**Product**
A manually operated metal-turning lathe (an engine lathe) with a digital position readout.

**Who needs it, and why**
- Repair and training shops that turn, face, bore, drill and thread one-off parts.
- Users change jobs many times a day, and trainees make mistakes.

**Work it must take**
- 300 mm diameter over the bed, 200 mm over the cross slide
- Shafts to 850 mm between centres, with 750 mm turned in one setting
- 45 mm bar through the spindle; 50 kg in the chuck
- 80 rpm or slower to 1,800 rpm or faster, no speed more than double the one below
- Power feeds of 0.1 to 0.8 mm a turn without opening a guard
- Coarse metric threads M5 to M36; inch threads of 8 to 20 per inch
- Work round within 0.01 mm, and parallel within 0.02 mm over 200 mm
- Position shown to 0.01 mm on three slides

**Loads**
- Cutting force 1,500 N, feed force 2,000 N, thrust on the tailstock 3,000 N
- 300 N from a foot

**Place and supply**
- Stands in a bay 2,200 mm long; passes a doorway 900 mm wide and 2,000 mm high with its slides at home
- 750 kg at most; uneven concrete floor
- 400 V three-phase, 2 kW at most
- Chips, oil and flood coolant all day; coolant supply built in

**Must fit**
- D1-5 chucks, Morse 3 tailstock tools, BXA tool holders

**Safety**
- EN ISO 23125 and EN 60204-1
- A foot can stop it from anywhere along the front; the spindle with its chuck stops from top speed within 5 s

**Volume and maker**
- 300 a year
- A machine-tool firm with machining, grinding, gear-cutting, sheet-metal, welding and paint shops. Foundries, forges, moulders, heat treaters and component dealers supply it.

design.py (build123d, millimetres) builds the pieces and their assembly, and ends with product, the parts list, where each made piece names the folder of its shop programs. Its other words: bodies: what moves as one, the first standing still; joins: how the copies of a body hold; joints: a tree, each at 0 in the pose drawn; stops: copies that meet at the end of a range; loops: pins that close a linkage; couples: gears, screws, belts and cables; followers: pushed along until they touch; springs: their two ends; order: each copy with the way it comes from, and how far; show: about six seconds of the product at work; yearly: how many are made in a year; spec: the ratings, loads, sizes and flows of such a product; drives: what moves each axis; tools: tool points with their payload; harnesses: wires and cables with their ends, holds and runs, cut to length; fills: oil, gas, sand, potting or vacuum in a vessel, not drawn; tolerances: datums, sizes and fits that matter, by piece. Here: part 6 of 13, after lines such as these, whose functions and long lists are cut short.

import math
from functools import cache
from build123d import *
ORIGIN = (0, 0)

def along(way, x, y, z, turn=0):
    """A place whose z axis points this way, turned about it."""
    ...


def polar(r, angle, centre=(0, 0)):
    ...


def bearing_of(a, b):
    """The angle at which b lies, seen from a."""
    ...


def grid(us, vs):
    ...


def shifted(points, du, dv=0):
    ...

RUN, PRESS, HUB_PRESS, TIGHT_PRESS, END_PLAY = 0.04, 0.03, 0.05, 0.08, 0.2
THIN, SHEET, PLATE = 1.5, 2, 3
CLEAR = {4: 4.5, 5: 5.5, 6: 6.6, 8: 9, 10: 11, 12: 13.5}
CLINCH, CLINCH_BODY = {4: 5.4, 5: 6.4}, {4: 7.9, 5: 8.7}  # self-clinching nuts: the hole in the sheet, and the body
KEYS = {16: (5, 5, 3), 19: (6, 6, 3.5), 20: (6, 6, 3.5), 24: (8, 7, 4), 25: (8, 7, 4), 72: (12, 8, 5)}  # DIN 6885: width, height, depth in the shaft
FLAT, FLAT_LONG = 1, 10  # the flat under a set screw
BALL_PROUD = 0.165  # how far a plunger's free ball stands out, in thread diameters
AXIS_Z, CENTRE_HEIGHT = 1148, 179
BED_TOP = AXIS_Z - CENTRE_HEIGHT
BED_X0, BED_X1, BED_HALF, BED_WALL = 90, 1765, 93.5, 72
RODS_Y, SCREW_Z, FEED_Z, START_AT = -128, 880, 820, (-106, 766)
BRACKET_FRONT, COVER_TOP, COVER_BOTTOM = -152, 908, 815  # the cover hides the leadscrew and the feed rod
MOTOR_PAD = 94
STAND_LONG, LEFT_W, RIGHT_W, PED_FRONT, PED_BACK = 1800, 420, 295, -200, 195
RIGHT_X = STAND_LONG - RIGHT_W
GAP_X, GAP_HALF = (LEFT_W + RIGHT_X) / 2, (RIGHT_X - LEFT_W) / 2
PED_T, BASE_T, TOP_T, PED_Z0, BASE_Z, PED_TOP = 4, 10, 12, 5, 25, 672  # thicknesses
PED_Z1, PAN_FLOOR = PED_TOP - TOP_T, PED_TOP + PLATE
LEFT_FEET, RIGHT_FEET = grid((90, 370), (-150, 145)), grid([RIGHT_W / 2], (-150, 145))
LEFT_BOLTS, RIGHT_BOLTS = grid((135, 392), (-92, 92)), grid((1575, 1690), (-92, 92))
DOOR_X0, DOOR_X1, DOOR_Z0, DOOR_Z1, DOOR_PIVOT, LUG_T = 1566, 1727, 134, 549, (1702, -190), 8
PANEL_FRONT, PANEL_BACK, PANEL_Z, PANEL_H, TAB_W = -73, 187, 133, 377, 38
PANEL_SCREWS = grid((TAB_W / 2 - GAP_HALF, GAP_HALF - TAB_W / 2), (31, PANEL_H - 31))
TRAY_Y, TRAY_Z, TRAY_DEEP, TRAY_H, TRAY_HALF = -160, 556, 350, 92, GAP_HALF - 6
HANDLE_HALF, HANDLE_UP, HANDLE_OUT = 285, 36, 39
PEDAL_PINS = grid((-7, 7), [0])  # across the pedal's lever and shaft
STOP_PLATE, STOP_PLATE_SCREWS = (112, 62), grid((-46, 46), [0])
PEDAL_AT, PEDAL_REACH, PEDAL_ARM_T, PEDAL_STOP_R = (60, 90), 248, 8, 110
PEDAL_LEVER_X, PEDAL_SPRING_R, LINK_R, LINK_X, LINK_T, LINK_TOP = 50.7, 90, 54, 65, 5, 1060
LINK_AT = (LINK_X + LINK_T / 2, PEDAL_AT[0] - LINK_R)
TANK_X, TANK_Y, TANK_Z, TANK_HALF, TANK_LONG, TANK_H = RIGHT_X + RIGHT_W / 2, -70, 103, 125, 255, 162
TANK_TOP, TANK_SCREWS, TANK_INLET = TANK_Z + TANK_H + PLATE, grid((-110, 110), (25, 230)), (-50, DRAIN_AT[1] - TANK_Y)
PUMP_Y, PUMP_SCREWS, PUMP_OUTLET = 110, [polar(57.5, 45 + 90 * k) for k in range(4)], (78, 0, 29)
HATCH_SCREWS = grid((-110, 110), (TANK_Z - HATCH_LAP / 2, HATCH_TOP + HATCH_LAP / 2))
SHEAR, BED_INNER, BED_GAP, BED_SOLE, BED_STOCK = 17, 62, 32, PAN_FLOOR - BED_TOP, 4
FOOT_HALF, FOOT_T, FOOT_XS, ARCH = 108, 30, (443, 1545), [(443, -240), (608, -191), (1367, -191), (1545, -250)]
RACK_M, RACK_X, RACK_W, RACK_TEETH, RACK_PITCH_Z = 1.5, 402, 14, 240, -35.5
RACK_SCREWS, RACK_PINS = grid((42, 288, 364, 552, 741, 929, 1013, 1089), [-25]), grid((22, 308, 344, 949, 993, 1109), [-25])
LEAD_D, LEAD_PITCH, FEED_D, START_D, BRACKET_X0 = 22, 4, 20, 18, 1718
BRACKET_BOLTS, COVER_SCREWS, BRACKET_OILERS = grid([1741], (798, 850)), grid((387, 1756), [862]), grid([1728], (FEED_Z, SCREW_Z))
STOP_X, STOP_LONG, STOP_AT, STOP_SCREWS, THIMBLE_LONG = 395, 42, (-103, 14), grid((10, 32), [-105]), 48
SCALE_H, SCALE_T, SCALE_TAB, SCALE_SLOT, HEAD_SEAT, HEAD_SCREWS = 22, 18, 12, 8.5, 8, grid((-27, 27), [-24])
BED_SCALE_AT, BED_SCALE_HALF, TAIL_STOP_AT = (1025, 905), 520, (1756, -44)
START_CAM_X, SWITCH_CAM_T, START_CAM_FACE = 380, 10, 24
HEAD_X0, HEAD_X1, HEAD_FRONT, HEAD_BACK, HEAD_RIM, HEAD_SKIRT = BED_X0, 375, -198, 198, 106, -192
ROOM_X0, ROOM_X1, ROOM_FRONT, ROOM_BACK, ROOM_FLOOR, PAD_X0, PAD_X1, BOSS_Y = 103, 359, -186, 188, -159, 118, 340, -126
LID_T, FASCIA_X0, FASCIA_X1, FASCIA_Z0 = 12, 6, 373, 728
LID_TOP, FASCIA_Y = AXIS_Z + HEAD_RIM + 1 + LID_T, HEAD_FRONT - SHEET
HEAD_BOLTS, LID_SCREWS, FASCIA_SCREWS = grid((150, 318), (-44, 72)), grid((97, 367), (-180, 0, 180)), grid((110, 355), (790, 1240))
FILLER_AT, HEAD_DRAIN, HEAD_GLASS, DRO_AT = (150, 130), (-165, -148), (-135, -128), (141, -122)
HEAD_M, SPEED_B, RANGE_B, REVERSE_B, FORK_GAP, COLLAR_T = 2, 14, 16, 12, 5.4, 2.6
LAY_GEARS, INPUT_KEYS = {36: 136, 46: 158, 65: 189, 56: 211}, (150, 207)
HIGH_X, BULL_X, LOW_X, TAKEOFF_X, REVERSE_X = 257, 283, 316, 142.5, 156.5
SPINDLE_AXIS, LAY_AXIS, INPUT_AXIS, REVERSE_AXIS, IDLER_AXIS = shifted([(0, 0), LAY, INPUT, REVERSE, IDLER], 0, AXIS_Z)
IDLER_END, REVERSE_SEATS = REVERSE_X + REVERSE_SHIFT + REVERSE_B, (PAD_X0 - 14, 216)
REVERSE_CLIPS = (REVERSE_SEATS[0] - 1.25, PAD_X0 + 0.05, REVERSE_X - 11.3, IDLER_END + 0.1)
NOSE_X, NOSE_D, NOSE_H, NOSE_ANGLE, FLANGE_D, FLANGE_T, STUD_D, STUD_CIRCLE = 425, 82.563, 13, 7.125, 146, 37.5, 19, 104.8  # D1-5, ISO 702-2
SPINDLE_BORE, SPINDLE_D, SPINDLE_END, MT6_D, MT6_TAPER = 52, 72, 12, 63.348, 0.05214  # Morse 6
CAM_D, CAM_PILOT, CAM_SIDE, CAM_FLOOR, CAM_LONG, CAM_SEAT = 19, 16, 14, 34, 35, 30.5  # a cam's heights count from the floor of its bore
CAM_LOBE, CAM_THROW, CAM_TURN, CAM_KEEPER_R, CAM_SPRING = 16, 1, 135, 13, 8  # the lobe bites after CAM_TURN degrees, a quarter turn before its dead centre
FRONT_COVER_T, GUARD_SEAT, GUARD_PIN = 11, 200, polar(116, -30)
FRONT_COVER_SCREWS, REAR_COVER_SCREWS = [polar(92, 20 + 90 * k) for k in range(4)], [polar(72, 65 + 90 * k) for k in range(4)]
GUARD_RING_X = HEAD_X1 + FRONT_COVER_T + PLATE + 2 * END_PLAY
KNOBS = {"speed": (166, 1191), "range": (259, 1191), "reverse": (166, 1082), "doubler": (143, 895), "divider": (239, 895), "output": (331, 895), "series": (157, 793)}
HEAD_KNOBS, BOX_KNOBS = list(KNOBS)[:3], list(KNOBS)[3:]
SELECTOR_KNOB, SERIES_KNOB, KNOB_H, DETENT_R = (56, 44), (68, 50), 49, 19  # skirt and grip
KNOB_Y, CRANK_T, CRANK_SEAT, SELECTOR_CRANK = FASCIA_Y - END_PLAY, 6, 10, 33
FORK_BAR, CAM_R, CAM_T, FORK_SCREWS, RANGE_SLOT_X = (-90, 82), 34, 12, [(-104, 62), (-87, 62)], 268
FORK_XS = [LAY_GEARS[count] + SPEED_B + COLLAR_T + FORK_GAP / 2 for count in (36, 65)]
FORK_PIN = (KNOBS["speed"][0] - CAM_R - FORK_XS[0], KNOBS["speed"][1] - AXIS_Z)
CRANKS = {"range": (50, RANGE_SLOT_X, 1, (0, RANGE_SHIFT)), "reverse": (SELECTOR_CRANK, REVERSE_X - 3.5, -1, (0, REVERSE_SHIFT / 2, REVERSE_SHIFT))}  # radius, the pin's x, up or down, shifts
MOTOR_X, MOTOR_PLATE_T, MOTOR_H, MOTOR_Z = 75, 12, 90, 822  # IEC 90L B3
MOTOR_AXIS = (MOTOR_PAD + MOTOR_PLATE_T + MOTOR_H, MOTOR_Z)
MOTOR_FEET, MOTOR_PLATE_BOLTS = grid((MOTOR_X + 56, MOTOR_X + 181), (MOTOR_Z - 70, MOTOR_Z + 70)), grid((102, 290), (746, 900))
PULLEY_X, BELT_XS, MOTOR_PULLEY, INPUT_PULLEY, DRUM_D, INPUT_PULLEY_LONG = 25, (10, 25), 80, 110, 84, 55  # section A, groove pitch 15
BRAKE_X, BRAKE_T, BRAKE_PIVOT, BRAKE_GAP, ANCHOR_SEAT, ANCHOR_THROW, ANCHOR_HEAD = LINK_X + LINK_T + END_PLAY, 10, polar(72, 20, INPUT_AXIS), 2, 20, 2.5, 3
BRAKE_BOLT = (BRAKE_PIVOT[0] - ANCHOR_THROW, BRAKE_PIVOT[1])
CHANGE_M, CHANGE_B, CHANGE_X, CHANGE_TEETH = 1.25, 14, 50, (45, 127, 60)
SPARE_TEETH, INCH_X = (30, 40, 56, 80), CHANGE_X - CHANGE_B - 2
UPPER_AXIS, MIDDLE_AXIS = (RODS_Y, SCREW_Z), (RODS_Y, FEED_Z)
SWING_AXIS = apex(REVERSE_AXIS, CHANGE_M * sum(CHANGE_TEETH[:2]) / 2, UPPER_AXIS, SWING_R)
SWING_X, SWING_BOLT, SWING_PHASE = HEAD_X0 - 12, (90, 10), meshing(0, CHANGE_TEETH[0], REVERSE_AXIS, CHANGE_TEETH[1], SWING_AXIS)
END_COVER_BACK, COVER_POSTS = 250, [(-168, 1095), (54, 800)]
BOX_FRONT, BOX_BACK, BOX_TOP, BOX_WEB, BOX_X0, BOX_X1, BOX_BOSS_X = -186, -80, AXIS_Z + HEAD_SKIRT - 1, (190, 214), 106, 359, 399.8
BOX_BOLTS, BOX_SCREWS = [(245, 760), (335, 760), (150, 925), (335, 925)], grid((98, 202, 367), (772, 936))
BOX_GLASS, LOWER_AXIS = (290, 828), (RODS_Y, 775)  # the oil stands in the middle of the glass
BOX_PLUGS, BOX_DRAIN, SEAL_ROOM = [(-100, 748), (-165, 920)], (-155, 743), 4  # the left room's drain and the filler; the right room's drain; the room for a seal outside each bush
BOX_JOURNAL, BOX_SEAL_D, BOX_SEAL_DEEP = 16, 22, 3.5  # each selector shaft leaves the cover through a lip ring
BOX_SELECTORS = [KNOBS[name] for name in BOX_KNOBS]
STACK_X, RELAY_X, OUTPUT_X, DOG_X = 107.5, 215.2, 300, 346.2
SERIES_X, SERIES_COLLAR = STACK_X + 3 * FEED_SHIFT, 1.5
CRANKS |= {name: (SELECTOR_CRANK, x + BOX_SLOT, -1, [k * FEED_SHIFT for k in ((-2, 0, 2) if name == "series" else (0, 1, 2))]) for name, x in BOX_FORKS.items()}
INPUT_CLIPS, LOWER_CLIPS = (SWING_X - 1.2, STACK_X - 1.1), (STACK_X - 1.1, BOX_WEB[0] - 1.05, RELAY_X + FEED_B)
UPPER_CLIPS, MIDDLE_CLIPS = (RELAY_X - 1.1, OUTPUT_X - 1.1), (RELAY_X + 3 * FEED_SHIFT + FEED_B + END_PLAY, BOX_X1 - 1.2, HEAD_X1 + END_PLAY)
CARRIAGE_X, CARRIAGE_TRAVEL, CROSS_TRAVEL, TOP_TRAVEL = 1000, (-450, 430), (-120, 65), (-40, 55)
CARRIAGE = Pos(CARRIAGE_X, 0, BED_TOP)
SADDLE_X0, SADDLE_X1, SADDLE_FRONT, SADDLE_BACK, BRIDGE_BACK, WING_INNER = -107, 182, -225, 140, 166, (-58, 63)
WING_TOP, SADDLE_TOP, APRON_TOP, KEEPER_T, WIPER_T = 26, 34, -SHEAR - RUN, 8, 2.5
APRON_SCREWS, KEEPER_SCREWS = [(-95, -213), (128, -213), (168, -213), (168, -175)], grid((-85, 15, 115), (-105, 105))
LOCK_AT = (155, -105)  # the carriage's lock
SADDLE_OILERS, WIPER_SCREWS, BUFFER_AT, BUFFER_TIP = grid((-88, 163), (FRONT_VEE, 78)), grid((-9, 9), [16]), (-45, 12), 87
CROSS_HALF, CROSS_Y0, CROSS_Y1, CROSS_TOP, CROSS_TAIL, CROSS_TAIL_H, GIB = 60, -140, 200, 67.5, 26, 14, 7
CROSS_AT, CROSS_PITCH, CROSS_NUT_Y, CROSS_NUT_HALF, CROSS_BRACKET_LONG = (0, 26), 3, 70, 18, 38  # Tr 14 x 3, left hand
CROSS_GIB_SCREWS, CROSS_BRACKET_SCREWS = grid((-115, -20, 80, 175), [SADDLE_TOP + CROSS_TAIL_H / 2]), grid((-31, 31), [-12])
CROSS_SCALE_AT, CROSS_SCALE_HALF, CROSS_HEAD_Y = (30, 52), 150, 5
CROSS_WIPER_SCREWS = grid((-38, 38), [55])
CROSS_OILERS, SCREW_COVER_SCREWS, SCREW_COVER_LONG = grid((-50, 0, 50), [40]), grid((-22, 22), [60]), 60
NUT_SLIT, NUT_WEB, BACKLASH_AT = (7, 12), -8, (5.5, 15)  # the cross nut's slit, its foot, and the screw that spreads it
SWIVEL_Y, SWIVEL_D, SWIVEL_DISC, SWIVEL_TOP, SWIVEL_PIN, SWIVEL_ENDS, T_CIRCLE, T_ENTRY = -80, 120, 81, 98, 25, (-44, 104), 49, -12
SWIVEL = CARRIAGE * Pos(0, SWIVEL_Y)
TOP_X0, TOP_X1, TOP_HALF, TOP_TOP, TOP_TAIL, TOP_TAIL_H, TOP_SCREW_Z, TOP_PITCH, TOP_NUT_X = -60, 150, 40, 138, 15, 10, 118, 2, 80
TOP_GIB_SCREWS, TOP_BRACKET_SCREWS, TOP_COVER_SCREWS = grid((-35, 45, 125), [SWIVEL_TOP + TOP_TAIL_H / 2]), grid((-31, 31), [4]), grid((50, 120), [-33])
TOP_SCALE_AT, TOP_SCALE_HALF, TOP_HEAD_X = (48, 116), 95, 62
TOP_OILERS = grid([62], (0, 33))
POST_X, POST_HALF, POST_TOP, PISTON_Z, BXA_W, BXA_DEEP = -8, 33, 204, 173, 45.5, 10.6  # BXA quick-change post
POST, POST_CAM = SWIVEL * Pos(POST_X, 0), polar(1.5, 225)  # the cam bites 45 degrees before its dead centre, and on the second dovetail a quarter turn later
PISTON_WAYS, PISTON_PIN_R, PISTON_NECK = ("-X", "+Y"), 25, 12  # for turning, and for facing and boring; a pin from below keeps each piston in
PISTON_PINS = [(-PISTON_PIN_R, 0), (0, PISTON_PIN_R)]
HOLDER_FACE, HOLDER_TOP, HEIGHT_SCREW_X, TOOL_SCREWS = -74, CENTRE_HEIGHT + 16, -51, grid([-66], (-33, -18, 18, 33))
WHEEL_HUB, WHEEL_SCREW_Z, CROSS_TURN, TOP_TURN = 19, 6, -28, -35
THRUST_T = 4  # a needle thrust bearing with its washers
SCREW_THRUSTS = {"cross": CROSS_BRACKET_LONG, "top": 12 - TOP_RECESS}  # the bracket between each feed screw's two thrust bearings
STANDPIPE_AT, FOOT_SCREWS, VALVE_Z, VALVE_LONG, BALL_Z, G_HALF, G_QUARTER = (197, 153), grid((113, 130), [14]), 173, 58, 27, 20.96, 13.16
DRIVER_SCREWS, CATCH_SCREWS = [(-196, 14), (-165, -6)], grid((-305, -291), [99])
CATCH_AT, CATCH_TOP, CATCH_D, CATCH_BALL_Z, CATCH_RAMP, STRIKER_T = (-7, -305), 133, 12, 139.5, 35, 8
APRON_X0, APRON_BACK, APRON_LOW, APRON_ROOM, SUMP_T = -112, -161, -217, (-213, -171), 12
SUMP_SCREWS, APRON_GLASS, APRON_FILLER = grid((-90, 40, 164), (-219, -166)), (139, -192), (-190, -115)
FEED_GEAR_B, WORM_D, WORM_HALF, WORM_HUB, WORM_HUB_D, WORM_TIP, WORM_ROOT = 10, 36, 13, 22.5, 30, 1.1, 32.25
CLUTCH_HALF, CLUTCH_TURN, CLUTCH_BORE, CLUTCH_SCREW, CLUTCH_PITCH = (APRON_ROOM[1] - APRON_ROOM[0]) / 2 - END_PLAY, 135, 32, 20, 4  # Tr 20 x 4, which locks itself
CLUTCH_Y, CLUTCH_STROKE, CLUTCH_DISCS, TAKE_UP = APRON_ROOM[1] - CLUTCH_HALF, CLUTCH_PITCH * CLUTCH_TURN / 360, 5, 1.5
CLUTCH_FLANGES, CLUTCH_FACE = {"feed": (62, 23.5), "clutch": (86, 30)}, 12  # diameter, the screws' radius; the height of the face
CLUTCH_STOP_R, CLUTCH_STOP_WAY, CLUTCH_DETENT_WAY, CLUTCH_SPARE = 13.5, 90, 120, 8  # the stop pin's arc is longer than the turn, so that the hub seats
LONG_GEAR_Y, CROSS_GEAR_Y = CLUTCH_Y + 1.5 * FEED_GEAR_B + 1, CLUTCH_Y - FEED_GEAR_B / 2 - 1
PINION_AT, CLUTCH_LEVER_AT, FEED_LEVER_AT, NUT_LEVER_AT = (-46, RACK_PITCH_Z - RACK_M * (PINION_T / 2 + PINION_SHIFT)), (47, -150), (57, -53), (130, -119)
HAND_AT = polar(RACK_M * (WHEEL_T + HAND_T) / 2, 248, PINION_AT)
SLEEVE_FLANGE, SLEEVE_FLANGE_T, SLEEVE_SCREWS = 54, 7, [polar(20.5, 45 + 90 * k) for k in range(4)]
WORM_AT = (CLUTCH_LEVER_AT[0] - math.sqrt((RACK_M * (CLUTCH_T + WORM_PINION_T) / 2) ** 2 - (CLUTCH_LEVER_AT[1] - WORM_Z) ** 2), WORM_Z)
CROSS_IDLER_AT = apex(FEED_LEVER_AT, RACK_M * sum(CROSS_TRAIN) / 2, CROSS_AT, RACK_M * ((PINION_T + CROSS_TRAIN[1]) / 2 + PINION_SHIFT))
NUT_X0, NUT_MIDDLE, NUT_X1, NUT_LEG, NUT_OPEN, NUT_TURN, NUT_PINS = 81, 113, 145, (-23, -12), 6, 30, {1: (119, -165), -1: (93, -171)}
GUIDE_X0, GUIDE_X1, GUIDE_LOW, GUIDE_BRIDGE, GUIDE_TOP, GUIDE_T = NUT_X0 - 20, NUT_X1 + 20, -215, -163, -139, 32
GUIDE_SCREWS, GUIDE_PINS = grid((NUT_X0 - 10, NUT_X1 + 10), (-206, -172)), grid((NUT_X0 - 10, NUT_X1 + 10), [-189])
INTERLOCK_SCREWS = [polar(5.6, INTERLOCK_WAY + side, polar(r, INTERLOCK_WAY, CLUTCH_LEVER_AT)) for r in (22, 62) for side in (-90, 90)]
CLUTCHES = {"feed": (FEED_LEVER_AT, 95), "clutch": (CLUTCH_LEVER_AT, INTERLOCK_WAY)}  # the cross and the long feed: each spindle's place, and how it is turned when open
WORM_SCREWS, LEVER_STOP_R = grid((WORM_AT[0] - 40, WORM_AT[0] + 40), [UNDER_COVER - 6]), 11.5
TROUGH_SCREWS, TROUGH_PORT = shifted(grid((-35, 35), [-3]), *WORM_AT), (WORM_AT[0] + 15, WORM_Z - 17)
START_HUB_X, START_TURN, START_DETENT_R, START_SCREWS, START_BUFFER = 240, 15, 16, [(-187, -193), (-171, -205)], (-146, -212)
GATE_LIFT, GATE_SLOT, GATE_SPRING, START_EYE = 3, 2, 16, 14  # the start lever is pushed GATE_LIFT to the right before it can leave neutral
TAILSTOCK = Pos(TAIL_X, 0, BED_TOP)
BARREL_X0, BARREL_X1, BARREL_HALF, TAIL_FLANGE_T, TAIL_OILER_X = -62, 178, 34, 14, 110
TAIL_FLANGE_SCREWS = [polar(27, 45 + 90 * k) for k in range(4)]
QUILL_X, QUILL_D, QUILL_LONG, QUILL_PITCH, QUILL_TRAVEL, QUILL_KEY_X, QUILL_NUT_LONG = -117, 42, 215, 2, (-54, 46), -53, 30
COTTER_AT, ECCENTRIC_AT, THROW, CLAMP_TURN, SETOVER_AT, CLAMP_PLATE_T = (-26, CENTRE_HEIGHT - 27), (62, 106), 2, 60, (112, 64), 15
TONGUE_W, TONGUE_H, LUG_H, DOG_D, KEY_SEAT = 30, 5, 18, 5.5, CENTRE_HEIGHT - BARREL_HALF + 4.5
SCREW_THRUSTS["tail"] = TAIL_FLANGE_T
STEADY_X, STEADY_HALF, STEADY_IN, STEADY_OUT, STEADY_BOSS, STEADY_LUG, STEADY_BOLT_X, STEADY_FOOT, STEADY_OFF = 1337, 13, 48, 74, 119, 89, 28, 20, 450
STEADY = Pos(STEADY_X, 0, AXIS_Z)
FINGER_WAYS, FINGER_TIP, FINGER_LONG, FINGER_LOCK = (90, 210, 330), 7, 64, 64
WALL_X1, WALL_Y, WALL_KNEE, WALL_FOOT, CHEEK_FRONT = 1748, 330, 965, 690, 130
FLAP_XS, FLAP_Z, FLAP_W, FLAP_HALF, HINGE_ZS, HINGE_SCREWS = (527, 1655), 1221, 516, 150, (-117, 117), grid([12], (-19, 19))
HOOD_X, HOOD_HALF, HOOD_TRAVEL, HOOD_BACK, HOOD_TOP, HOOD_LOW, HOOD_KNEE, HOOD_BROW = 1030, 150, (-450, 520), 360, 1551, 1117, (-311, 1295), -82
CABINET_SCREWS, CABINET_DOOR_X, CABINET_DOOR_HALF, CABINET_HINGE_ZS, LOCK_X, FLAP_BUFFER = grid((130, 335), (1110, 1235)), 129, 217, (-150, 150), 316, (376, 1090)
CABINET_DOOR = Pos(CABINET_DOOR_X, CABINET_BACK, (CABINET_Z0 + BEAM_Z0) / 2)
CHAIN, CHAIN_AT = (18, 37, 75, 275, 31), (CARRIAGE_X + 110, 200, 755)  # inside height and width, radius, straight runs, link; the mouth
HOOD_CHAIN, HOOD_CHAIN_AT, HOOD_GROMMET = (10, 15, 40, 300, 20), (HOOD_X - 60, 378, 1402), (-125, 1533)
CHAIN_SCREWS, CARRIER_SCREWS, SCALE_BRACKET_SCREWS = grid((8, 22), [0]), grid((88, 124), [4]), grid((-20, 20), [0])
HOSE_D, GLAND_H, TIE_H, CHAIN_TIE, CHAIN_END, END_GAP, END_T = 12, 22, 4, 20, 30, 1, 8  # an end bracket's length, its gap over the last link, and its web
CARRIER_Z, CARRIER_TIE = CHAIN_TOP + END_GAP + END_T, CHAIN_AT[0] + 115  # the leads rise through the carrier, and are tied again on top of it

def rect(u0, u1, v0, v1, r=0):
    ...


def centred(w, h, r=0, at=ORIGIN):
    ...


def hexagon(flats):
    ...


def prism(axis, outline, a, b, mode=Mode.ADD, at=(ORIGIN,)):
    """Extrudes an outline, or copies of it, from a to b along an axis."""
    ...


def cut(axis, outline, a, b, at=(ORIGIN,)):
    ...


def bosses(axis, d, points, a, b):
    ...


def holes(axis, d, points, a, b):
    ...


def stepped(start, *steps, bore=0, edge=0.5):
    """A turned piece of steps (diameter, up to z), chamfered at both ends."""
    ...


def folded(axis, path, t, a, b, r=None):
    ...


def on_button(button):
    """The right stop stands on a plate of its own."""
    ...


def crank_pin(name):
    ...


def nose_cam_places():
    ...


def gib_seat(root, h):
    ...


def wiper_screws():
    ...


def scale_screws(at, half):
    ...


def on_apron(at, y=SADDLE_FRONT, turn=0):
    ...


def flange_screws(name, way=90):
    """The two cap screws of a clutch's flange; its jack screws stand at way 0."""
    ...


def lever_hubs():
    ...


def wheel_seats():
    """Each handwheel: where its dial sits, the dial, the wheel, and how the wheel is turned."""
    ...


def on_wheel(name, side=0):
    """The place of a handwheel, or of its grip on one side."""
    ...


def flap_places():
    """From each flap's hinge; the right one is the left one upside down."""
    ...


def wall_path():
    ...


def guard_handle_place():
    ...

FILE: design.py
def chain_end(chain, slots):
    """The bracket at a chain's moving end, from the top of its mouth: two cheeks that clip over the last link, and a tongue for the cable ties."""
    inner, outer, low, top = chain[1] / 2 + 5.7, chain[1] / 2 + 8.5, -chain[0] - 4, END_GAP + END_T
    prism("X", rect(-outer, outer, low, top, 1), 0, CHAIN_END)
    cut("X", rect(-inner, inner, low, END_GAP), 0, CHAIN_END)
    prism("Z", rect(-CHAIN_TIE - 8, 4, -inner, inner, 3), END_GAP, END_GAP + 3)
    cut("Z", centred(8, 3.5, 1), END_GAP, top, grid([-CHAIN_TIE], slots))


def make_carriage_chain_end():
    with BuildPart() as piece:
        chain_end(CHAIN, (-17, 0, 17))
        holes("Z", 4, CHAIN_SCREWS, END_GAP, END_GAP + END_T)
    return piece.part


def make_hood_chain_end():
    """It is screwed to the hood's back wall by its side."""
    side = HOOD_BACK - HOOD_CHAIN_AT[1]
    with BuildPart() as piece:
        chain_end(HOOD_CHAIN, (-5, 5))
        prism("Y", rect(0, CHAIN_END, END_GAP - 3, END_GAP + END_T), side, side + 4)
        holes("Y", 4, shifted(CHAIN_SCREWS, 0, END_GAP + END_T / 2), side, side + 9)
    return piece.part


def make_chain_shelf():
    (x, y, z), (_, (y0, z0), (y1, z1), *_) = CHAIN_AT, wall_path()
    back = y0 + (z - SHEET - z0) * (y1 - y0) / (z1 - z0) - 1.12 * SHEET
    with BuildPart() as piece:
        folded("X", [(y - 30, z + 14), (y - 30, z - SHEET), (back, z - SHEET)], SHEET, x - 540, x + 430)
        holes("Z", CLINCH[4], [(x - u, y) for u, _ in CHAIN_SCREWS], z - SHEET, z)
    return piece.part


def make_chain_carrier():
    """It draws the chain by two screws in its end bracket."""
    low, mouth, tie, y = CARRIER_Z - BED_TOP, CHAIN_AT[0] - CARRIAGE_X, CARRIER_TIE - CARRIAGE_X, CHAIN_AT[1]
    with BuildPart() as piece:
        folded("X", [(SADDLE_BACK, 14), (SADDLE_BACK, low), (y + 30, low)], PLATE, 76, mouth + 36)
        prism("Z", rect(mouth, tie + 18, y - 30, y + 12, 6), low, low + PLATE)
        cut("Z", rect(mouth + 8, tie - 18, y - 20, y + 2, 4), low, low + PLATE)
        holes("Y", CLEAR[6], CARRIER_SCREWS, SADDLE_BACK, SADDLE_BACK + PLATE)
        holes("Z", CLEAR[4], [(mouth - u, y) for u, _ in CHAIN_SCREWS], low, low + PLATE)
    return piece.part


def make_scale_bracket():
    y, z = BED_WALL + SCALE_T, BED_SCALE_AT[1] - BED_TOP
    with BuildPart() as piece:
        folded("X", [(BRIDGE_BACK, 10), (BRIDGE_BACK, -30), (y, z - 4), (y, z - 34)], PLATE, -35, 35)
        holes("Y", CLEAR[6], SCALE_BRACKET_SCREWS, BRIDGE_BACK, BRIDGE_BACK + PLATE)
        holes("Y", CLEAR[4], shifted(HEAD_SCREWS, 0, z), y, y + PLATE)
    return piece.part


def make_hood_chain_shelf():
    x, y, z = HOOD_CHAIN_AT
    with BuildPart() as piece:
        folded("X", [(WALL_Y, z - SHEET), (y + 19, z - SHEET), (y + 19, z + 12)], SHEET, x - 40, x + 600)
        holes("Z", CLINCH[4], shifted(CHAIN_SCREWS, x, y), z - SHEET, z)
    return piece.part


def make_hose_elbow():
    with BuildPart() as piece:
        stepped(-10, (G_HALF, 0), (20, 28))
        prism("Z", hexagon(24), 0, 6)
        bosses("X", 18, [(0, 17)], 0, 26)
        holes("Z", 9, [ORIGIN], -10, 22)
        holes("X", 7, [(0, 17)], 0, 26)
    return piece.part


# ---- Where the standard parts go: each set has a name, a piece and its places

def spots(way, level, points, turn=0):
    """Places that look this way, on the plane at level."""
    k = "XYZ".index(way[1])
    return [along(way, *point[:k], level, *point[k:], turn) for point in points]


def on_shaft(axis, *starts):
    """Places along a shaft that lies parallel to the bed."""
    return [along("+X", x, *axis) for x in starts]


def keys_on(axis, d, *starts):
    return on_shaft((axis[0] + d / 2 - KEYS[d][2], axis[1]), *starts)


def places(piece):
    return [place for name, group in SETS.values() if name == piece for place in group]


def clinch(name, sheet, d, depth, heads=None):
    """Nuts in the back of a sheet, this deep under the heads of the screws of the same name."""
    SETS[f"{name} nuts"] = (f"Clinch nut M{d}", [place * along("-Z", 0, 0, -depth) for place in heads or SETS[f"{name} screws"][1]])
    CLINCHED[f"{name} nuts"] = sheet

SETS, CLINCHED, CAM_BORES = {}, {}, [along("+X", NOSE_X, *SPINDLE_AXIS) * place for place in nose_cam_places()]
SETS |= {
    "spring guide": ("Cap screw M8x20", spots("+Z", BASE_Z + BASE_T, [(PEDAL_LEVER_X, PEDAL_AT[0] - PEDAL_SPRING_R)])),
    "spring pilot": ("Cap screw M8x20", spots("-Z", PEDAL_AT[1] - 6, [(PEDAL_LEVER_X, PEDAL_AT[0] - PEDAL_SPRING_R)])),
    "pedal stop": ("Cap screw M8x20", spots("+X", LEFT_W, [polar(PEDAL_STOP_R, 180, PEDAL_AT)])),
    "pedal stop nut": ("Nut M8", spots("-X", LEFT_W - PED_T, [polar(PEDAL_STOP_R, 180, PEDAL_AT)])),
    "pedal lever pins": ("Dowel 6x30", spots("+Z", PEDAL_AT[1] - 15, shifted(PEDAL_PINS, PEDAL_LEVER_X, PEDAL_AT[0]))),
    "left foot nuts": ("Nut M12", spots("+Z", BASE_Z + BASE_T, LEFT_FEET)),
    "right foot nuts": ("Nut M12", spots("+Z", BASE_Z + BASE_T, shifted(RIGHT_FEET, RIGHT_X))),
    "stop plate screws": ("Button screw M4x8", [on_button("right stop") * Pos(*at) for at in STOP_PLATE_SCREWS]),
    "lower link pin": ("Shoulder screw 8x6", spots("+X", PEDAL_LEVER_X + 20, [(LINK_AT[1], PEDAL_AT[1])])),
    "front panel screws": ("Button screw M8x12", spots("-Y", PANEL_FRONT, shifted(PANEL_SCREWS, GAP_X, PANEL_Z))),
    "rear panel screws": ("Button screw M8x12", spots("+Y", PANEL_BACK, shifted(PANEL_SCREWS, GAP_X, PANEL_Z))),
    "tray handle screws": ("Button screw M8x12", spots("+Y", TRAY_Y + SHEET, grid((GAP_X - HANDLE_HALF, GAP_X + HANDLE_HALF), [TRAY_Z + HANDLE_UP]))),
    "lower door pin": ("Dowel 6x20", spots("+Z", DOOR_Z0 - 0.3 - LUG_T, [DOOR_PIVOT])),
    "upper door pin": ("Dowel 6x20", spots("-Z", DOOR_Z1 + 0.3 + LUG_T, [DOOR_PIVOT])),
    "tank screws": ("Button screw M5x8", spots("+Z", TANK_TOP, shifted(TANK_SCREWS, TANK_X, TANK_Y))),
    "pump screws": ("Cap screw M5x20", spots("+Z", TANK_TOP + 10, shifted(PUMP_SCREWS, TANK_X, PUMP_Y))),
    "hatch screws": ("Button screw M5x8", spots("+Y", PED_BACK + THIN, shifted(HATCH_SCREWS, TANK_X))),
}
clinch("tank", "Coolant tank", 5, PLATE + SHEET)
clinch("pump", "Tank lid", 5, 10 + PLATE)
clinch("hatch", "Right pedestal back", 5, THIN + PED_T)
clinch("stop plate", "Console", 4, THIN + SHEET)
SETS |= {
    "front foot bolts": ("Hex bolt M12x50", spots("+Z", PAN_FLOOR + FOOT_T, (LEFT_BOLTS + RIGHT_BOLTS)[::2])),
    "rear foot bolts": ("Hex bolt M12x50", spots("+Z", PAN_FLOOR + FOOT_T, (LEFT_BOLTS + RIGHT_BOLTS)[1::2])),
    "rack screws": ("Cap screw M6x16", spots("-Y", 6.5 - BED_WALL - RACK_W, shifted(RACK_SCREWS, RACK_X, BED_TOP))),
    "rack pins": ("Dowel 6x30", spots("+Y", -BED_WALL - RACK_W, shifted(RACK_PINS, RACK_X, BED_TOP))),
    "bracket bolts": ("Cap screw M8x50", spots("-Y", BRACKET_FRONT + 40, BRACKET_BOLTS)),
    "bracket oilers": ("Oiler", spots("-Y", BRACKET_FRONT, BRACKET_OILERS)),
    "cover screws": ("Button screw M5x8", spots("-Y", BRACKET_FRONT - THIN, COVER_SCREWS)),
    "collar pin": ("Dowel 4x28", spots("+Y", RODS_Y - 14, [(BED_X1 + END_PLAY + 10, SCREW_Z)])),
    "start cam screw": ("Set screw M6x10", spots("-Y", START_AT[0] - 18.96, [(START_CAM_X + SWITCH_CAM_T / 2, START_AT[1])])),
    "stop screws": ("Cap screw M6x20", spots("-Z", BED_TOP - SHEAR - 10, shifted(STOP_SCREWS, STOP_X))),
    "bed scale screws": ("Cap screw M4x20", spots("+Y", BED_WALL + SCALE_TAB, shifted(grid((-BED_SCALE_HALF, BED_SCALE_HALF), [0]), *BED_SCALE_AT))),
    "tail stop": ("Cap screw M8x20", spots("+Z", BED_TOP, [TAIL_STOP_AT])),
}
SETS |= {
    "headstock bolts": ("Hex bolt M10x35", spots("+Z", AXIS_Z + ROOM_FLOOR - 2, HEAD_BOLTS)),
    "input keys": ("Key 6x6x45", keys_on(INPUT_AXIS, 20, *INPUT_KEYS)),
    "pulley key": ("Key 6x6x45", keys_on(INPUT_AXIS, 20, PULLEY_X + 5)),
    "lay key": ("Key 8x7x140", keys_on(LAY_AXIS, 25, PAD_X0 + 10)),
    "reverse key": ("Key 6x6x45", keys_on(REVERSE_AXIS, 20, REVERSE_X - 8.5)),
    "first change key": ("Key 5x5x10", keys_on(REVERSE_AXIS, 16, CHANGE_X + 2.5)),
    "change spacer": ("Bush 16x22x16", on_shaft(REVERSE_AXIS, INCH_X)),
    "range key": ("Key 12x8x70", keys_on(SPINDLE_AXIS, SPINDLE_D, HIGH_X + 1)),
    "takeoff key": ("Key 12x8x22", keys_on(SPINDLE_AXIS, SPINDLE_D, TAKEOFF_X + 2)),
    "spindle circlips": ("Circlip 72", on_shaft(SPINDLE_AXIS, TAKEOFF_X - 2.5, TAKEOFF_X + 2 * REVERSE_B + 2, HIGH_X - 2.6)),
    "reverse circlips": ("Circlip 20", on_shaft(REVERSE_AXIS, *REVERSE_CLIPS[1:])),
    "reverse outer circlip": ("Circlip 20", on_shaft(REVERSE_AXIS, REVERSE_CLIPS[0])),
    "pulley circlip": ("Circlip 20", on_shaft(INPUT_AXIS, PULLEY_X + INPUT_PULLEY_LONG)),
    "swing circlip": ("Circlip 16", on_shaft(SWING_AXIS, INCH_X - 1 - END_PLAY)),
    "idler circlip": ("Circlip 16", on_shaft(IDLER_AXIS, IDLER_END + END_PLAY)),
    "idler bushes": ("Bush 16x22x16", on_shaft(IDLER_AXIS, TAKEOFF_X, IDLER_END - 16)),
    "swing bushes": ("Bush 16x22x12", on_shaft(SWING_AXIS, INCH_X, CHANGE_X + CHANGE_B - 12)),
    "swing oiler": ("Oiler", spots("-X", INCH_X - END_PLAY - 6, [SWING_AXIS])),
    "input seal": ("Shaft seal 20x35x7", on_shaft(INPUT_AXIS, HEAD_X0)),
    "reverse seal": ("Shaft seal 20x35x7", on_shaft(REVERSE_AXIS, HEAD_X0)),
    "cam keepers": ("Button screw M5x8", [place * Pos(0, CAM_KEEPER_R, CAM_SEAT) for place in CAM_BORES]),
    "front cover screws": ("Cap screw M6x40", spots("+X", GUARD_RING_X + 4, shifted(FRONT_COVER_SCREWS, 0, AXIS_Z))),
    "rear cover screws": ("Cap screw M6x20", spots("-X", HEAD_X0 - 8, shifted(REAR_COVER_SCREWS, 0, AXIS_Z))),
    "guard pin": ("Dowel 6x20", spots("+X", HEAD_X1, shifted([GUARD_PIN], 0, AXIS_Z))),
    "range pin": ("Dowel 6x20", spots("+Y", BOSS_Y + END_PLAY, [crank_pin("range")])),
    "reverse pin": ("Dowel 6x55", spots("+Y", BOSS_Y + END_PLAY, [crank_pin("reverse")])),
    "lid screws": ("Cap screw M6x16", spots("+Z", LID_TOP - 6.5, LID_SCREWS)),
    "head filler": ("Breather plug", spots("+Z", LID_TOP, [FILLER_AT])),
    "head drain": ("Oil plug", spots("-X", HEAD_X0, shifted([HEAD_DRAIN], 0, AXIS_Z))),
    "head glass": ("Sight glass", spots("+X", HEAD_X1, shifted([HEAD_GLASS], 0, AXIS_Z))),
    "fascia screws": ("Button screw M4x8", spots("-Y", FASCIA_Y, FASCIA_SCREWS)),
    "motor bolts": ("Cap screw M8x20", spots("+Y", MOTOR_PAD + MOTOR_PLATE_T + 11, MOTOR_FEET)),
    "motor plate bolts": ("Hex bolt M10x35", spots("+Y", MOTOR_PAD + MOTOR_PLATE_T, MOTOR_PLATE_BOLTS)),
    "anchor bolt": ("Hex bolt M10x35", spots("-X", BRAKE_X - END_PLAY - ANCHOR_HEAD, [BRAKE_BOLT])),
    "anchor circlip": ("Circlip 20", spots("-X", BRAKE_X - END_PLAY, [BRAKE_PIVOT])),
    "upper link pin": ("Shoulder screw 8x6", spots("-X", BRAKE_X - 6, [(LINK_AT[1], LINK_TOP)])),
    "swing bolt": ("Hex bolt M10x35", spots("-X", SWING_X, [polar(*SWING_BOLT, UPPER_AXIS)])),
    "swing nut": ("Thin nut M12", spots("+X", SWING_X + 6, [SWING_AXIS], bearing_of(UPPER_AXIS, SWING_AXIS))),
    "end cover screws": ("Button screw M8x12", spots("-X", FASCIA_X0, COVER_POSTS)),
}
for name, axis, seats in (("input", INPUT_AXIS, (PAD_X0 - 14, PAD_X1)), ("lay", LAY_AXIS, (PAD_X0 - 14, PAD_X1)), ("reverse", REVERSE_AXIS, REVERSE_SEATS)):
    for side, x in zip(("left", "right"), seats):
        SETS |= {f"{name} {side} {ring.lower()}": (f"{ring} ring 6204", on_shaft(axis, x)) for ring in ("Inner", "Outer")}
for name, axis, x, d in (("motor", MOTOR_AXIS, PULLEY_X, 8), ("pulley", INPUT_AXIS, PULLEY_X, 8), ("first change", REVERSE_AXIS, INCH_X, 6), ("last change", UPPER_AXIS, CHANGE_X, 6)):
    SETS |= {f"{name} washer": (f"Large washer M{d}", spots("-X", x, [axis])), f"{name} screw": (f"Cap screw M{d}x{2 * d + 4}", spots("-X", x - 2, [axis]))}
for side, x in zip(("left", "right"), FORK_XS):
    SETS[f"{side} fork screws"] = ("Cap screw M5x20", spots("+X", x + FORK_GAP / 2 - END_PLAY, shifted(FORK_SCREWS, 0, AXIS_Z)))
    SETS[f"{side} fork pin"] = ("Dowel 6x20", spots("+Y", BOSS_Y + 7, shifted([FORK_PIN], x, AXIS_Z)))
for name, (x, z) in KNOBS.items():
    SETS[f"{name} plunger"] = ("Ball plunger M6x14", spots("+Y", KNOB_Y, [(x, z + DETENT_R)]))
    SETS[f"{name} ball"] = ("Plunger ball M6x14", SETS[f"{name} plunger"][1])
    SETS[f"{name} stop pin"] = ("Dowel 4x10", spots("+Y", KNOB_Y - 8, [(x, z - DETENT_R)] * (name in CRANKS)))
    SETS[f"{name} knob screw"] = ("Set screw M6x10", spots("+X", x + 15.98 - FLAT, [(KNOB_Y - 12, z)]))
SETS |= {
    "box bolts": ("Cap screw M8x20", spots("-Y", BOX_BACK, BOX_BOLTS)),
    "box screws": ("Cap screw M6x16", spots("-Y", HEAD_FRONT + 6.5, BOX_SCREWS)),
    "box plugs": ("Oil plug", spots("-X", HEAD_X0, BOX_PLUGS)),
    "box glass": ("Sight glass", spots("-Y", FASCIA_Y, [BOX_GLASS])),
    "web bushes": ("Bush 16x22x12", spots("+X", BOX_WEB[0], [MIDDLE_AXIS, LOWER_AXIS]) + spots("+X", BOX_WEB[0] + 12, [MIDDLE_AXIS, LOWER_AXIS])),
    "upper web bushes": ("Bush 16x22x12", on_shaft(UPPER_AXIS, BOX_WEB[0] + 12, BOX_WEB[0])),
    "input bushes": ("Bush 16x22x12", on_shaft(UPPER_AXIS, SWING_X + SEAL_ROOM + 12, SWING_X + SEAL_ROOM)),
    "left bushes": ("Bush 16x22x12", spots("+X", HEAD_X0 + SEAL_ROOM, [MIDDLE_AXIS, LOWER_AXIS])),
    "right bushes": ("Bush 16x22x12", on_shaft(MIDDLE_AXIS, BOX_X1) + on_shaft(UPPER_AXIS, BOX_X1, BOX_BOSS_X - 16)),
    "box left seals": ("Sealing ring 16x22x3", on_shaft(UPPER_AXIS, SWING_X + 0.5) + spots("+X", HEAD_X0 + 1, [MIDDLE_AXIS, LOWER_AXIS])),
    "box output seals": ("Sealing ring 16x22x3", spots("-X", HEAD_X1 - 0.5, [MIDDLE_AXIS]) + spots("-X", BOX_BOSS_X - 0.5, [UPPER_AXIS])),
    "selector seals": ("Sealing ring 16x22x3", spots("+Y", HEAD_FRONT + BOX_SEAL_DEEP - 3, BOX_SELECTORS)),
    "box drain": ("Oil plug", spots("+X", HEAD_X1, [BOX_DRAIN])),
    "stack bushes": ("Wrapped bush 16x18x15", on_shaft(MIDDLE_AXIS, BOX_X0 + END_PLAY, BOX_WEB[0] - END_PLAY - 15)),
    "relay bushes": ("Wrapped bush 16x18x15", on_shaft(MIDDLE_AXIS, RELAY_X - 1, MIDDLE_CLIPS[0] - END_PLAY - 15)),
    "last change key": ("Key 5x5x10", keys_on(UPPER_AXIS, 16, CHANGE_X + 2.5)),
    "doubler key": ("Key 5x5x40", keys_on(UPPER_AXIS, 16, STACK_X + 2)),
    "upper keys": ("Key 5x5x40", keys_on(UPPER_AXIS, 16, RELAY_X + 2, OUTPUT_X + 2)),
    "series key": ("Key 5x5x40", keys_on(LOWER_AXIS, 16, SERIES_X - 12.5)),
    "lower key": ("Key 5x5x10", keys_on(LOWER_AXIS, 16, RELAY_X - 1)),
    "change circlip": ("Circlip 16", on_shaft(UPPER_AXIS, CHANGE_X + CHANGE_B)),
    "input circlips": ("Circlip 16", on_shaft(UPPER_AXIS, *INPUT_CLIPS)),
    "lower circlips": ("Circlip 16", on_shaft(LOWER_AXIS, *LOWER_CLIPS)),
    "upper circlips": ("Circlip 16", on_shaft(UPPER_AXIS, *UPPER_CLIPS)),
    "middle circlips": ("Circlip 16", on_shaft(MIDDLE_AXIS, *MIDDLE_CLIPS)),
    "feed gear pin": ("Dowel 4x28", spots("+Y", RODS_Y - 14, [(OUTPUT_X - 8, FEED_Z)])),
    **{f"{name} pin": ("Dowel 6x10", spots("+Y", BOX_FRONT + 1, [crank_pin(name)])) for name in BOX_KNOBS},
}
def on(base, *words):
    return [base * place for place in spots(*words)]


def cross_pin(at, y):
    return "Dowel 4x28", on(CARRIAGE, "+Z", at[1] - 14, [(at[0], y)])


SETS |= {
    "rack wheel pin": cross_pin(PINION_AT, LONG_GEAR_Y - 17),
    "hand pinion pin": cross_pin(HAND_AT, LONG_GEAR_Y - 17),
    "worm wheel pin": cross_pin(WORM_AT, RODS_Y + FEED_GEAR_B / 2 - 17),
    "worm pinion pin": cross_pin(WORM_AT, CLUTCH_Y + FEED_GEAR_B / 2 - 17),
    "nut cam pin": cross_pin(NUT_LEVER_AT, APRON_ROOM[1] - END_PLAY - 20),
    "worm key": ("Key 6x6x45", keys_on(MIDDLE_AXIS, FEED_D, CARRIAGE_X + WORM_AT[0] - WORM_HUB)),
    "long thrust": ("Thrust bearing 12x26x4", [on_apron(CLUTCH_LEVER_AT, CLUTCH_Y - CLUTCH_HALF + THRUST_T)]),
    "cross thrust": ("Thrust bearing 12x26x4", [on_apron(FEED_LEVER_AT, CLUTCH_Y - CLUTCH_HALF + THRUST_T)]),
    "cross back thrust": ("Thrust bearing 12x26x4", [on_apron(FEED_LEVER_AT, CLUTCH_Y + CLUTCH_HALF)]),
    "feed spring": ("Disc spring pack", [on_apron(FEED_LEVER_AT, CLUTCH_Y - CLUTCH_HALF)]),
    "clutch spring": ("Disc spring pack", [on_apron(CLUTCH_LEVER_AT, CLUTCH_Y - CLUTCH_HALF)]),
    **{f"{name} plunger": ("Ball plunger M4x9", on(lever_hubs()[name], "-Z", CLUTCH_FACE + 0.4, [polar(CLUTCH_STOP_R, CLUTCH_DETENT_WAY)])) for name in CLUTCHES},
    "worm circlip": ("Circlip 16", [on_apron(WORM_AT, SADDLE_FRONT - END_PLAY)]),
    "handwheel circlip": ("Circlip 16", [on_apron(HAND_AT, APRON_BACK + 1 + END_PLAY)]),
    "sleeve screws": ("Cap screw M6x16", on(CARRIAGE, "+Y", APRON_BACK + SLEEVE_FLANGE_T, shifted(SLEEVE_SCREWS, *PINION_AT))),
    "worm screws": ("Cap screw M6x20", on(CARRIAGE, "+Y", APRON_BACK + 11, WORM_SCREWS)),
    "guide screws": ("Cap screw M6x40", on(CARRIAGE, "+Y", APRON_BACK + GUIDE_T, GUIDE_SCREWS)),
    "guide pins": ("Dowel 10x32", on(CARRIAGE, "+Y", APRON_BACK - 9, GUIDE_PINS)),
    "trough screws": ("Cap screw M6x20", on(CARRIAGE, "+Y", APRON_BACK + 11, TROUGH_SCREWS)),
    "upper nut pin": ("Dowel 6x30", on(CARRIAGE, "+Y", APRON_ROOM[1] - 5, [NUT_PINS[1]])),
    "lower nut pin": ("Dowel 6x30", on(CARRIAGE, "+Y", APRON_ROOM[1] - 5, [NUT_PINS[-1]])),
    **{f"{name} stop pin": ("Dowel 4x10", on(lever_hubs()[name], "+Z", CLUTCH_FACE - 2.2, [polar(CLUTCH_STOP_R, CLUTCH_STOP_WAY)])) for name in CLUTCHES},
    "nut stop pin": ("Dowel 4x10", [lever_hubs()["nut"] * Pos(-LEVER_STOP_R, 0, -3)]),
    "start stop pin": ("Dowel 4x10", [lever_hubs()["start"] * Pos(0, START_DETENT_R, -GATE_SLOT - GATE_LIFT)]),
    "nut plunger": ("Ball plunger M4x9", on(lever_hubs()["nut"], "-Z", END_PLAY, [(0, -LEVER_STOP_R)])),
    "start plunger": ("Ball plunger M4x9", on(lever_hubs()["start"], "-Z", END_PLAY - GATE_LIFT, [(0, -START_DETENT_R)])),
    "start key screw": ("Set screw M6x10", on(lever_hubs()["start"], "+X", 16.6, [(0, 13)])),
    "start screws": ("Cap screw M6x40", on(CARRIAGE, "+X", START_HUB_X - 26, START_SCREWS)),
    "start buffer": ("Dowel 10x60", on(CARRIAGE, "-X", BRACKET_X0 - CARRIAGE_X - CARRIAGE_TRAVEL[1], [START_BUFFER])),
    **{f"{name} flange screws": ("Cap screw M6x16", on(on_apron(at), "+Z", 5.5, flange_screws(name))) for name, (at, _) in CLUTCHES.items()},
    **{f"{name} jack screws": ("Set screw M6x10", on(on_apron(at), "+Z", 10, flange_screws(name, 0))) for name, (at, _) in CLUTCHES.items()},
    "interlock screws": ("Button screw M5x8", on(CARRIAGE, "+Y", APRON_BACK, INTERLOCK_SCREWS)),
    "apron glass": ("Sight glass", [on_apron(APRON_GLASS)]),
    "apron filler": ("Oil plug", on(CARRIAGE, "+X", SADDLE_X1, [APRON_FILLER])),
    "sump screws": ("Cap screw M5x20", on(CARRIAGE, "-Z", APRON_LOW - SUMP_T, SUMP_SCREWS)),
    "apron screws": ("Cap screw M8x50", on(CARRIAGE, "+Z", WING_TOP - 10, APRON_SCREWS)),
    "cross idler pin": ("Dowel 10x32", on(CARRIAGE, "+Y", SADDLE_FRONT, [CROSS_IDLER_AT])),
    "saddle buffer": ("Dowel 10x60", on(CARRIAGE, "-X", BUFFER_TIP, [BUFFER_AT])),
    "saddle oilers": ("Oiler", on(CARRIAGE, "+Z", WING_TOP, SADDLE_OILERS)),
    "left wiper screws": ("Button screw M4x8", on(CARRIAGE, "-X", SADDLE_X0 - WIPER_T, wiper_screws())),
    "right wiper screws": ("Button screw M4x8", on(CARRIAGE, "+X", SADDLE_X1 + WIPER_T, wiper_screws())),
    "keeper screws": ("Cap screw M6x20", on(CARRIAGE, "-Z", APRON_TOP - KEEPER_T, KEEPER_SCREWS)),
    "lock screw": ("Cap screw M8x50", on(CARRIAGE, "+Z", WING_TOP - 7, [LOCK_AT])),
    "cross bracket screws": ("Cap screw M6x16", on(on_apron(CROSS_AT), "+Z", 6, CROSS_BRACKET_SCREWS)),
    "cross gib screws": ("Set screw M6x30", on(CARRIAGE, "-X", -gib_seat(CROSS_TAIL, CROSS_TAIL_H) - 29.98, CROSS_GIB_SCREWS)),
    "cross gib nuts": ("Nut M6", on(CARRIAGE, "-X", -CROSS_HALF, CROSS_GIB_SCREWS)),
    "cross oilers": ("Oiler", on(CARRIAGE, "+Z", CROSS_TOP, CROSS_OILERS)),
    "cross wiper screws": ("Button screw M4x8", on(CARRIAGE, "-Y", CROSS_Y0 - WIPER_T, CROSS_WIPER_SCREWS)),
    "screw cover screws": ("Button screw M4x8", on(CARRIAGE, "+Y", CROSS_Y1 + THIN, SCREW_COVER_SCREWS)),
    "backlash screw": ("Set screw M6x10", on(CARRIAGE, "+Y", CROSS_NUT_Y + NUT_SLIT[0] + 9.98, shifted([BACKLASH_AT], *CROSS_AT))),
    "cross nut screw": ("Cap screw M8x20", on(CARRIAGE, "+Z", CROSS_TOP - 9, [(0, CROSS_NUT_Y)])),
    "cross scale screws": ("Cap screw M4x20", on(CARRIAGE, "+X", CROSS_HALF + SCALE_TAB, scale_screws(CROSS_SCALE_AT, CROSS_SCALE_HALF))),
    "cross head screws": ("Cap screw M4x20", on(CARRIAGE, "+X", CROSS_HALF + HEAD_SEAT, shifted(HEAD_SCREWS, CROSS_HEAD_Y, CROSS_SCALE_AT[1]))),
    "swivel pin": ("Dowel 6x20", on(SWIVEL, "+Z", CROSS_TOP - 4, [(-SWIVEL_PIN, 0)])),
    "swivel nuts": ("Nut M8", on(SWIVEL, "+Z", SWIVEL_DISC, grid([0], (-T_CIRCLE, T_CIRCLE)))),
    "top gib screws": ("Set screw M6x30", on(SWIVEL, "+Y", gib_seat(TOP_TAIL, TOP_TAIL_H) + 29.98, TOP_GIB_SCREWS)),
    "top gib nuts": ("Nut M6", on(SWIVEL, "+Y", TOP_HALF, TOP_GIB_SCREWS)),
    "top oilers": ("Oiler", on(SWIVEL, "+Z", TOP_TOP, TOP_OILERS)),
    "top bracket screws": ("Cap screw M5x20", on(SWIVEL, "+X", TOP_X1 + 6.5, shifted(TOP_BRACKET_SCREWS, 0, TOP_SCREW_Z))),
    "top scale screws": ("Cap screw M4x20", on(SWIVEL, "-Y", -TOP_HALF - SCALE_TAB, scale_screws(TOP_SCALE_AT, TOP_SCALE_HALF))),
    "top head screws": ("Cap screw M4x20", on(SWIVEL, "-Y", -TOP_HALF - HEAD_SEAT, shifted(HEAD_SCREWS, TOP_HEAD_X, TOP_SCALE_AT[1]))),
    "top cover screws": ("Button screw M4x8", on(SWIVEL, "+Z", TOP_TOP + THIN, TOP_COVER_SCREWS)),
    "piston pins": ("Dowel 4x28", on(POST, "-Z", PISTON_Z - PISTON_NECK / 2 - END_PLAY, PISTON_PINS)),
    "post nut": ("Nut M12", [POST * Pos(0, 0, POST_TOP + 22 + END_PLAY)]),
    "tool screws": ("Cap screw M8x20", on(POST, "+Z", CENTRE_HEIGHT + 19.98, TOOL_SCREWS)),
    "height screw": ("Cap screw M8x50", [POST * Pos(HEIGHT_SCREW_X, 0, HOLDER_TOP + 40)]),
    "driver screws": ("Cap screw M6x20", on(CARRIAGE, "-X", SADDLE_X0 - 10, DRIVER_SCREWS)),
    "catch screws": ("Cap screw M5x20", on(CARRIAGE, "-X", SADDLE_X0 - 16, CATCH_SCREWS)),
    "standpipe screws": ("Cap screw M6x40", on(CARRIAGE, "+X", SADDLE_X1 + 30, FOOT_SCREWS)),
}
SETS |= {f"{name} ball": ("Plunger ball M4x9", SETS[f"{name} plunger"][1]) for name in ("feed", "clutch", "nut", "start")}
for name, (seat, (_, bore, length, _, d), (_, shaft, _, _), _) in wheel_seats().items():
    size, nose = {4: "M4x9", 6: "M6x14"}[d], on(seat, "+Y", -bore / 2 - END_PLAY, [(0, length / 2)])
    SETS[f"{name} dial plunger"] = (f"Ball plunger {size}", nose)
    SETS[f"{name} dial ball"] = (f"Plunger ball {size}", [nose[0] * Pos(0, 0, END_PLAY + RUN - BALL_PROUD * d)])
    SETS[f"{name} wheel screw"] = ("Set screw M6x10", on(on_wheel(name), "+Y", shaft / 2 - FLAT + 9.98, [(0, WHEEL_SCREW_Z)]))
    if name in SCREW_THRUSTS:
        SETS[f"{name} inner thrust"] = ("Thrust bearing 12x26x4", [seat * Pos(0, 0, -END_PLAY - SCREW_THRUSTS[name] - THRUST_T)])
        SETS[f"{name} outer thrust"] = ("Thrust bearing 12x26x4", [seat * Pos(0, 0, -END_PLAY)])
        SETS[f"{name} wheel nut"] = (f"Thin nut M{shaft}", [on_wheel(name) * Pos(0, 0, WHEEL_HUB)])

SETS |= {
    "setover front screw": ("Set screw M6x30", on(TAILSTOCK, "-Y", -49.98, [SETOVER_AT])),
    "setover rear screw": ("Set screw M6x30", on(TAILSTOCK, "+Y", 49.98, [SETOVER_AT])),
    "quill key screw": ("Dog screw", on(TAILSTOCK, "-Z", CENTRE_HEIGHT - QUILL_D / 2 - 17.2, [(QUILL_KEY_X, 0)])),
    "quill key nut": ("Nut M8", on(TAILSTOCK, "-Z", KEY_SEAT, [(QUILL_KEY_X, 0)])),
    "tail oiler": ("Oiler", on(TAILSTOCK, "+Z", CENTRE_HEIGHT + BARREL_HALF, [(TAIL_OILER_X, 0)])),
    "tail flange screws": ("Cap screw M5x20", on(TAILSTOCK, "+X", BARREL_X1 + 8, shifted(TAIL_FLANGE_SCREWS, 0, CENTRE_HEIGHT))),
    "eccentric washer": ("Large washer M6", on(TAILSTOCK, "-Y", -30 - END_PLAY, [ECCENTRIC_AT])),
    "eccentric screw": ("Cap screw M6x16", on(TAILSTOCK, "-Y", -32 - END_PLAY, [ECCENTRIC_AT])),
    "clamp nut": ("Nut M12", on(TAILSTOCK, "-Z", -SHEAR - CLAMP_PLATE_T, [(ECCENTRIC_AT[0], 0)])),
    "steady bolt": ("Hex bolt M12x50", on(STEADY, "+Z", STEADY_FOOT - CENTRE_HEIGHT, [(STEADY_BOLT_X, 0)])),
    "steady pin": ("Dowel 6x55", on(STEADY, "+Z", -CENTRE_HEIGHT - 35, [(STEADY_BOLT_X, -20)])),
    "steady hinge": ("Shoulder screw 8x6", on(STEADY, "+X", 6, [(STEADY_LUG, 0)])),
    "top finger screw": ("Cap screw M6x16", on(STEADY, "+X", 23.96, [polar(FINGER_LOCK, FINGER_WAYS[0])])),
    "low finger screws": ("Cap screw M6x16", on(STEADY, "+X", 23.96, [polar(FINGER_LOCK, way) for way in FINGER_WAYS[1:]])),
}
CATCH = CARRIAGE * Pos(SADDLE_X0 + CATCH_AT[0], CATCH_AT[1])
HOOD, GUARD_HANDLE = Pos(HOOD_X, 0, 0), along("+X", 0, *SPINDLE_AXIS) * guard_handle_place()
HINGES = [place * Pos(0, 0, z) for place, levels in zip((*flap_places(), CABINET_DOOR), (HINGE_ZS, HINGE_ZS, CABINET_HINGE_ZS)) for z in levels]
